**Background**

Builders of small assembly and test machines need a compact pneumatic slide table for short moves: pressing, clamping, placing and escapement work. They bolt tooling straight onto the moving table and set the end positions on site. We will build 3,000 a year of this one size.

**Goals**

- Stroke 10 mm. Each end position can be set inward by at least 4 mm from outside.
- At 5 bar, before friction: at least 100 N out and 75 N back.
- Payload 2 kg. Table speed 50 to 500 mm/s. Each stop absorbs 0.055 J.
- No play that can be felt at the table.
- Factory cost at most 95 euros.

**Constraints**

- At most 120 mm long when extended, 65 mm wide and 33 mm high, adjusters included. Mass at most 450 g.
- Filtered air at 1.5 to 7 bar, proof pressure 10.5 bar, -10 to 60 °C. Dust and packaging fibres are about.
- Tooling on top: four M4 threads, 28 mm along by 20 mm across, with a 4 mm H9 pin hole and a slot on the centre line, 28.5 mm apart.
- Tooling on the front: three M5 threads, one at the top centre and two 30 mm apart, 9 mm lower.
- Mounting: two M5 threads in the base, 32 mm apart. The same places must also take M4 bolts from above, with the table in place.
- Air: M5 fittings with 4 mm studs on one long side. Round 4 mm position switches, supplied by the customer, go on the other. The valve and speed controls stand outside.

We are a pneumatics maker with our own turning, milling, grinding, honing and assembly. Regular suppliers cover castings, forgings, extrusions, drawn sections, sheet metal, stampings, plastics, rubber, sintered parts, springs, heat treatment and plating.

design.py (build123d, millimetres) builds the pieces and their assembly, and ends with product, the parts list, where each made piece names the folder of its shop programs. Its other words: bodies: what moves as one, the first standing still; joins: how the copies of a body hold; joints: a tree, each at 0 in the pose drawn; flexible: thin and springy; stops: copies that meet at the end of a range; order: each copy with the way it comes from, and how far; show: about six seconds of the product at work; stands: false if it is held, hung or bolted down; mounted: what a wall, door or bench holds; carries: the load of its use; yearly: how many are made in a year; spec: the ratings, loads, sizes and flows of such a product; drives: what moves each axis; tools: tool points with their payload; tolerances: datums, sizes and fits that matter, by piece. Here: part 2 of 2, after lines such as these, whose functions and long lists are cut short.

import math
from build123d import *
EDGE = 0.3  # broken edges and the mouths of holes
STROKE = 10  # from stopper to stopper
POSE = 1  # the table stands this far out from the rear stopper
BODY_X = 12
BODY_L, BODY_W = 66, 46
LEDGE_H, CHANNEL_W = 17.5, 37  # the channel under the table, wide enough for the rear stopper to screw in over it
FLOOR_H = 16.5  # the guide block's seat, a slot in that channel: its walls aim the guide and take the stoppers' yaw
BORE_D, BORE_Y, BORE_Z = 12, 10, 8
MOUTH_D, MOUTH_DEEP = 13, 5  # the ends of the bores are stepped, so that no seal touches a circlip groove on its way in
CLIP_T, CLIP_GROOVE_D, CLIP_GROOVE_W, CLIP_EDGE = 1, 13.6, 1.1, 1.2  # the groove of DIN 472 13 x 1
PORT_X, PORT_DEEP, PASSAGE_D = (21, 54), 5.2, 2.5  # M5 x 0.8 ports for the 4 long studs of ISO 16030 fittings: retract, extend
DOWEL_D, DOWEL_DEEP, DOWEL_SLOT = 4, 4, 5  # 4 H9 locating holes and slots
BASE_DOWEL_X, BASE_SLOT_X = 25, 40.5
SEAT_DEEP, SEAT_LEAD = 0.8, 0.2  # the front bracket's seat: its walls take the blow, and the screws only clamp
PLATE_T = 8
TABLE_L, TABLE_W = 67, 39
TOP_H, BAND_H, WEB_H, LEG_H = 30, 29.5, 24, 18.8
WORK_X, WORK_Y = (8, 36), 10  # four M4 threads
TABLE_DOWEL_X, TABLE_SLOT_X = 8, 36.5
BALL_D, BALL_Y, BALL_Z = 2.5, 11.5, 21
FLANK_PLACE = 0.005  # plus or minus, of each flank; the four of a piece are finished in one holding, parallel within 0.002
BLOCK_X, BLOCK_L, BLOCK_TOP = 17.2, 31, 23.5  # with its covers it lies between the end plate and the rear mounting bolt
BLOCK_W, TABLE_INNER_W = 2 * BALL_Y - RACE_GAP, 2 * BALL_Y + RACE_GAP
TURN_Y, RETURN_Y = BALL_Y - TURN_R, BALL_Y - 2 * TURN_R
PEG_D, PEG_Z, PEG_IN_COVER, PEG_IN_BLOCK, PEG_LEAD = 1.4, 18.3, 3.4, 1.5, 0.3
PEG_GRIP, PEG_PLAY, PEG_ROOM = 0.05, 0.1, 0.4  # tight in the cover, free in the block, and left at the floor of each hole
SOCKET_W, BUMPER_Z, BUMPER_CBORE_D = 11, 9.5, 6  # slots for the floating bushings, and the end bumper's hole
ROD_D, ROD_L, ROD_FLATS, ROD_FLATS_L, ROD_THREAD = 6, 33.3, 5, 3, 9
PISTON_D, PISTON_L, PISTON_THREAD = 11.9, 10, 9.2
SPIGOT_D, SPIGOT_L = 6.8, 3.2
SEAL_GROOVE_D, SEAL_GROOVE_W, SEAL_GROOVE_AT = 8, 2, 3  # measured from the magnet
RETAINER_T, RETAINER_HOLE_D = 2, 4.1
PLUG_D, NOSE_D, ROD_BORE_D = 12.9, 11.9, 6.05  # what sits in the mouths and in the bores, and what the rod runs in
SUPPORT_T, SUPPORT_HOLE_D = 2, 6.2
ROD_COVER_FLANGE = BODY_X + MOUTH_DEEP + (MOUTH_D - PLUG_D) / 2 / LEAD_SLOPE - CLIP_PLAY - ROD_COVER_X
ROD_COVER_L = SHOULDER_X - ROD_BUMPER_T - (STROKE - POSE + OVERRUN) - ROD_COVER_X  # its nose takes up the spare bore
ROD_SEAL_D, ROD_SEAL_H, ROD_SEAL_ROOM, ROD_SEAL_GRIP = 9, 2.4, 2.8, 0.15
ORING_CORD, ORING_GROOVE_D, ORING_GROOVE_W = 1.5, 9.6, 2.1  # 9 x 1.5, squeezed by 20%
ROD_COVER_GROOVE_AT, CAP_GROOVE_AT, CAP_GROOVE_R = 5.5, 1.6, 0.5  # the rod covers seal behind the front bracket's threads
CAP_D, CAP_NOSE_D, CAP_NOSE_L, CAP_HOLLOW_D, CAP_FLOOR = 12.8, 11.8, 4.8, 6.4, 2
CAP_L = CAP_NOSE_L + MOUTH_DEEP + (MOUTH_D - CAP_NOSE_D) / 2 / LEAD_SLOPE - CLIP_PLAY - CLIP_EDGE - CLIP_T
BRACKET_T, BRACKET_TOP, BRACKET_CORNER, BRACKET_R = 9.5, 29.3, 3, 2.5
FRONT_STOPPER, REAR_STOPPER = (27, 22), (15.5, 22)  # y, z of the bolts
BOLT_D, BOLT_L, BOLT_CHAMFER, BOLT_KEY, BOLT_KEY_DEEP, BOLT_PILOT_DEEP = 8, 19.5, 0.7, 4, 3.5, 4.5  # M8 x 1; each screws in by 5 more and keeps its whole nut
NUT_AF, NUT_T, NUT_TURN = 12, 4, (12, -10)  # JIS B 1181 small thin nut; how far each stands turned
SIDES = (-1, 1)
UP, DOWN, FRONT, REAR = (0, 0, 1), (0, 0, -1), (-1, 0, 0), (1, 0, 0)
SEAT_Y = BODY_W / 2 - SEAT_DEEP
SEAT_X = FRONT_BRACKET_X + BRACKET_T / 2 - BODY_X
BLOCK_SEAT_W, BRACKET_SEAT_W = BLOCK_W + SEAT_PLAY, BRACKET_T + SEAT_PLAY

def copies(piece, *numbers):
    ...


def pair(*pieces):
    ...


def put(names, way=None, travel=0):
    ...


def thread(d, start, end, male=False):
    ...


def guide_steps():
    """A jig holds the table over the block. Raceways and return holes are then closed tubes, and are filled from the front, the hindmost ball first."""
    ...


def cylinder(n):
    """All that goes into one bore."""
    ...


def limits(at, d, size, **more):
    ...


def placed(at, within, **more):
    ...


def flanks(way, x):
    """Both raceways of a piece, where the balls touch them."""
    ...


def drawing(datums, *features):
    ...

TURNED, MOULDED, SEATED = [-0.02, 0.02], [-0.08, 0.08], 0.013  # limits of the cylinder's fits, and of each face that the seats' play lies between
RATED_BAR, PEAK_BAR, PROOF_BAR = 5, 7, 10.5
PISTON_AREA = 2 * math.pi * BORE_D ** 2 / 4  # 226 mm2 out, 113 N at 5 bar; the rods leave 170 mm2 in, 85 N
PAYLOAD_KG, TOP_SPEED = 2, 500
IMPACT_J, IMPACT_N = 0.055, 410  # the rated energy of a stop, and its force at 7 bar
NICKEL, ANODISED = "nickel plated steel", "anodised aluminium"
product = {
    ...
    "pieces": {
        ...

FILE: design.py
        "Stopper bolt": {"folder": "stopper_bolt", "material": "free-cutting steel 11SMnPb30", "finish": NICKEL, "threads": [thread(BOLT_D, (0, 0, 0), (0, 0, BOLT_L), male=True)]},
        "Stopper tip": {"folder": "stopper_tip", "material": "TPU", "finish": "#3a3028 plastic"},
        "Lock nut": {"bought": "small thin hexagon nut M8x1, 12 across flats, 4 thick, JIS B 1181", "material": "steel", "finish": NICKEL, "grams": 2.3,
                     "threads": [thread(BOLT_D, (0, 0, 0), (0, 0, NUT_T))]},
        "Ball": {"bought": "bearing ball 2.5, ISO 3290 G5, one gauge for each guide from -10 to +10 um in steps of 1", "material": "bearing steel 100Cr6", "finish": "chrome", "grams": 0.064},
        "O-ring": {"bought": "ORING 9x1.5", "material": "rubber NBR", "finish": "black rubber"},
        "Piston seal": {"bought": "pneumatic piston seal 12 x 8 x 1.5, double acting, NBR", "material": "rubber NBR", "finish": "black rubber", "grams": 0.12},
        "Rod seal": {"bought": "pneumatic rod seal 6 x 9 x 2.4, U-cup, NBR", "material": "rubber NBR", "finish": "black rubber", "grams": 0.09},
        "Magnet": {"bought": "ring magnet 11 x 7 x 3, magnetised along, bonded neodymium", "material": "neodymium magnet", "finish": "dark grey", "grams": 1.0},
        "Circlip": {"bought": "inverted bore circlip 13 x 1, lugs outward, 2 wide, groove 13.6 x 1.1", "material": "spring steel", "finish": "blackened spring steel", "grams": 0.43, "flexible": True},
        "Spring pin": {"bought": "slotted spring pin ISO 8752 2 x 10, heavy duty, 2.82 kN", "material": "stainless spring steel 301", "finish": "stainless steel", "grams": 0.146, "flexible": True},
        "Plate screw with thread lock": {"bought": "ISO4762 M4x8", "finish": NICKEL},
        "Bushing screw with thread lock": {"bought": "ISO4762 M3x14", "finish": NICKEL},
        "Side screw with thread lock": {"bought": "ISO4762 M4x12", "finish": NICKEL},
        "Rear screw with thread lock": {"bought": "ISO4762 M4x16", "finish": NICKEL},
        "Guide screw with thread lock": {"bought": "ISO4762 M3x16", "finish": NICKEL},
        "Cover screw with thread lock": {"bought": "ISO7045 M2x8", "finish": NICKEL},
    },
    "bodies": {
        "base": ["Body-1"],
        "table": ["Table-1", "End plate-1", "End bumper-1", "Striker-1", "Magnet-1", *pair(
            "Plate screw with thread lock", "Side screw with thread lock", "Floating bushing", "Bushing screw with thread lock", "Piston rod", "Rod bumper", "Magnet retainer", "Piston", "Piston seal")],
    },
    "joins": [
        ["End bumper-1", "End plate-1", "snap"],
        *[[clip, "Body-1", "snap"] for clip in copies("Circlip", 1, 2, 3, 4)],
        ["Spring pin-1", "Body-1", "press"],
        *[[f"Return guide-{n}", f"Return cover-{(n + 1) // 2}", "press"] for n in (1, 2, 3, 4)],
        *[[f"Scraper lip-{n}", f"Scraper plate-{n}", "overmould"] for n in (1, 2)],
        *[[f"Rod bumper-{n}", f"Piston rod-{n}", "press"] for n in (1, 2)],
        *[[f"Stopper tip-{n}", f"Stopper bolt-{n}", "snap"] for n in (1, 2)],
    ],
    # Each stopper screws in by up to 5 and shortens this range; here both stand at the full stroke, locked by their nuts
    "joints": [{"name": "stroke", "type": "slide", "on": "base", "moves": "table", "at": [BLOCK_X + BLOCK_L / 2, 0, BALL_Z], "axis": list(FRONT), "range": [-POSE, STROKE - POSE]}],
    "stops": [
        {"joint": "stroke", "at": -POSE, "between": ["Table-1", "Stopper tip-2"]},
        {"joint": "stroke", "at": STROKE - POSE, "between": ["Striker-1", "Stopper tip-1"]},
    ],
    # Both pistons drive. The ratings are the outward thrust before friction
    "drives": [{"joint": "stroke", "by": ["Body-1", "Piston-1"], "rated": round(PISTON_AREA * RATED_BAR / 10), "peak": round(PISTON_AREA * PEAK_BAR / 10), "speed": TOP_SPEED, "brake": False}],
    "tools": [{"on": "Table-1", "at": [PLATE_T + sum(WORK_X) / 2, 0, TOP_H], "payload_kg": PAYLOAD_KG}],
    "order": [
        put(["Body-1"]),
        put(["Spring pin-1"], UP, 12),
        *cylinder(1), *cylinder(2),
        put(pair("Floating bushing"), FRONT, 10),
        put(pair("Bushing screw with thread lock"), FRONT, 20),
        {"group": "end plate", "steps": [put(["End plate-1"]), put(["End bumper-1"], REAR, 8)]},
        put(["@end plate"], UP, 25),
        {"group": "guide", "steps": guide_steps()},
        put(["@guide"], UP, 20),
        put(pair("Guide screw with thread lock"), DOWN, 25),
        put(pair("Plate screw with thread lock"), FRONT, 15),
        put(["Striker-1"], (0, 1, 0), 10),
        put(copies("Side screw with thread lock", 1, 2), (0, 1, 0), 18),
        put(["Front bracket-1"], (0, 1, 0), 10),
        put(copies("Side screw with thread lock", 3, 4), (0, 1, 0), 15),
        put(["Rear bracket-1"], REAR, 10),
        put(copies("Rear screw with thread lock", 1, 2, 3), REAR, 20),
        {"group": "front stopper", "steps": [put(["Stopper bolt-1"]), put(["Stopper tip-1"], REAR, 6)]},
        put(["@front stopper"], FRONT, 28),
        put(["Lock nut-1"], FRONT, 15),
        {"group": "rear stopper", "steps": [put(["Stopper bolt-2"]), put(["Stopper tip-2"], FRONT, 6)]},
        put(["@rear stopper"], REAR, 15),
        put(["Lock nut-2"], REAR, 15),
    ],
    "show": [{"move": {"stroke": at}, "seconds": 1} for _ in range(3) for at in (STROKE - POSE, -POSE)],
    "carries": [{"on": ["Table-1"], "newtons": 10 * PAYLOAD_KG}],
    "mounted": ["Body-1"],
    "stands": False,
    "tolerances": {  # they hold for the finished, coated piece
        "Body": drawing(
            [(BODY_L / 2, BORE_Y, 0), (0, 0, BUMPER_Z)],
            *[limits((BODY_L / 2, s * BORE_Y, BORE_Z), BORE_D, "H8", position=0.1, ra=0.4) for s in SIDES],
            *[limits((x, s * BORE_Y, BORE_Z), d, size) for s in SIDES for d, size, deep in ((MOUTH_D, "H9", MOUTH_DEEP - 1), (CLIP_GROOVE_D, "H11", CLIP_EDGE + CLIP_T / 2)) for x in (deep, BODY_L - deep)],
            limits((BASE_DOWEL_X, 0, DOWEL_DEEP / 2), DOWEL_D, "H9"),
            placed((BODY_L / 2, BORE_Y, FLOOR_H), 0.03),
            *[placed((BODY_L / 2, s * BLOCK_SEAT_W / 2, (FLOOR_H + LEDGE_H) / 2), SEATED) for s in SIDES],
            *[placed((SEAT_X + s * BRACKET_SEAT_W / 2, SEAT_Y + SEAT_DEEP / 2, BORE_Z), SEATED) for s in SIDES]),
        "Table": drawing(
            [(TABLE_L / 3, WORK_Y, TOP_H), (0, 0, (WEB_H + BAND_H) / 2)],
            limits((TABLE_DOWEL_X, 0, BAND_H - DOWEL_DEEP / 2), DOWEL_D, "H9"), *flanks(1, TABLE_L / 3)),
        "Guide block": drawing(
            [(BLOCK_L / 2, -RETURN_Y, FLOOR_H), (BLOCK_L / 2, -BLOCK_W / 2, PEG_Z)],
            placed((BLOCK_L / 2, BLOCK_W / 2, PEG_Z), FLANK_PLACE), *flanks(-1, BLOCK_L / 2),
            *[limits((x, s * TURN_Y, PEG_Z), PEG_D + PEG_PLAY, "H11", position=0.06) for s in SIDES for x in (PEG_IN_BLOCK / 2, BLOCK_L - PEG_IN_BLOCK / 2)]),
        "Front bracket": drawing([(BRACKET_T / 2, SEAT_Y, BORE_Z), (0, FRONT_STOPPER[0], BORE_Z)], placed((BRACKET_T, FRONT_STOPPER[0], BORE_Z), SEATED)),
        "Piston rod": drawing([(0, (ROD_D + 4) / 4, ROD_L)], limits((0, 0, ROD_L / 2), ROD_D, "h7", ra=0.2)),
        "Piston": drawing(
            [(0, (SPIGOT_D + PISTON_D) / 4, SPIGOT_L)],
            limits((0, 0, SPIGOT_L + PISTON_L - 1), PISTON_D, TURNED), limits((0, 0, SPIGOT_L + SEAL_GROOVE_AT + SEAL_GROOVE_W / 2), SEAL_GROOVE_D, TURNED)),
        "Magnet retainer": drawing([(0, ROD_D / 2, 0)], limits((0, 0, RETAINER_T / 2), PISTON_D, TURNED)),
        "Rod cover": drawing(
            [(0, (ROD_SEAL_D + PLUG_D) / 4, 0)],
            *[limits((0, 0, z), d, TURNED) for d, z in (
                (PLUG_D, (EDGE + ROD_COVER_FLANGE) / 2), (NOSE_D, ROD_COVER_L - 1), (ORING_GROOVE_D, ROD_COVER_GROOVE_AT + 1), (ROD_SEAL_D, ROD_SEAL_ROOM / 2), (ROD_BORE_D, ROD_COVER_L / 2))]),
        "Seal support": drawing([(0, ROD_SEAL_D / 2, 0)], *[limits((0, 0, SUPPORT_T / 2), d, TURNED) for d in (PLUG_D, SUPPORT_HOLE_D)]),
        "Head cap": drawing(
            [(0, (CAP_HOLLOW_D + CAP_D) / 4, CAP_L)],
            *[limits((0, 0, z), d, MOULDED) for d, z in ((CAP_D, CAP_L - 1), (CAP_NOSE_D, CAP_GROOVE_AT / 2), (ORING_GROOVE_D, CAP_GROOVE_AT + 1))]),
    },
    "spec": {
        "grams": 385,
        "size": [98.5, 57.2, 30],  # as it stands, with both stoppers
        "celsius": [-10, 60],
        "impact_joules": IMPACT_J,
        "mates": [["Body-1", "M5"], ["Table-1", "M4"], ["End plate-1", "M5"]],
        "loads": [{"in": "Body-1", "bar": PROOF_BAR}, {"joint": "stroke", "newtons": round(PISTON_AREA * PEAK_BAR / 10)},
                  {"on": "Stopper bolt-1", "newtons": IMPACT_N, "way": list(FRONT)}, {"on": "Stopper bolt-2", "newtons": IMPACT_N, "way": list(REAR)}],
        "flows": [{"of": "air", "bar": PEAK_BAR, "in": [BODY_X + x, BODY_W / 2 - 1, BORE_Z], "out": [BODY_X + x + 1, -BORE_Y, BORE_Z + 4.5], "bore": 2} for x in PORT_X],
    },
}
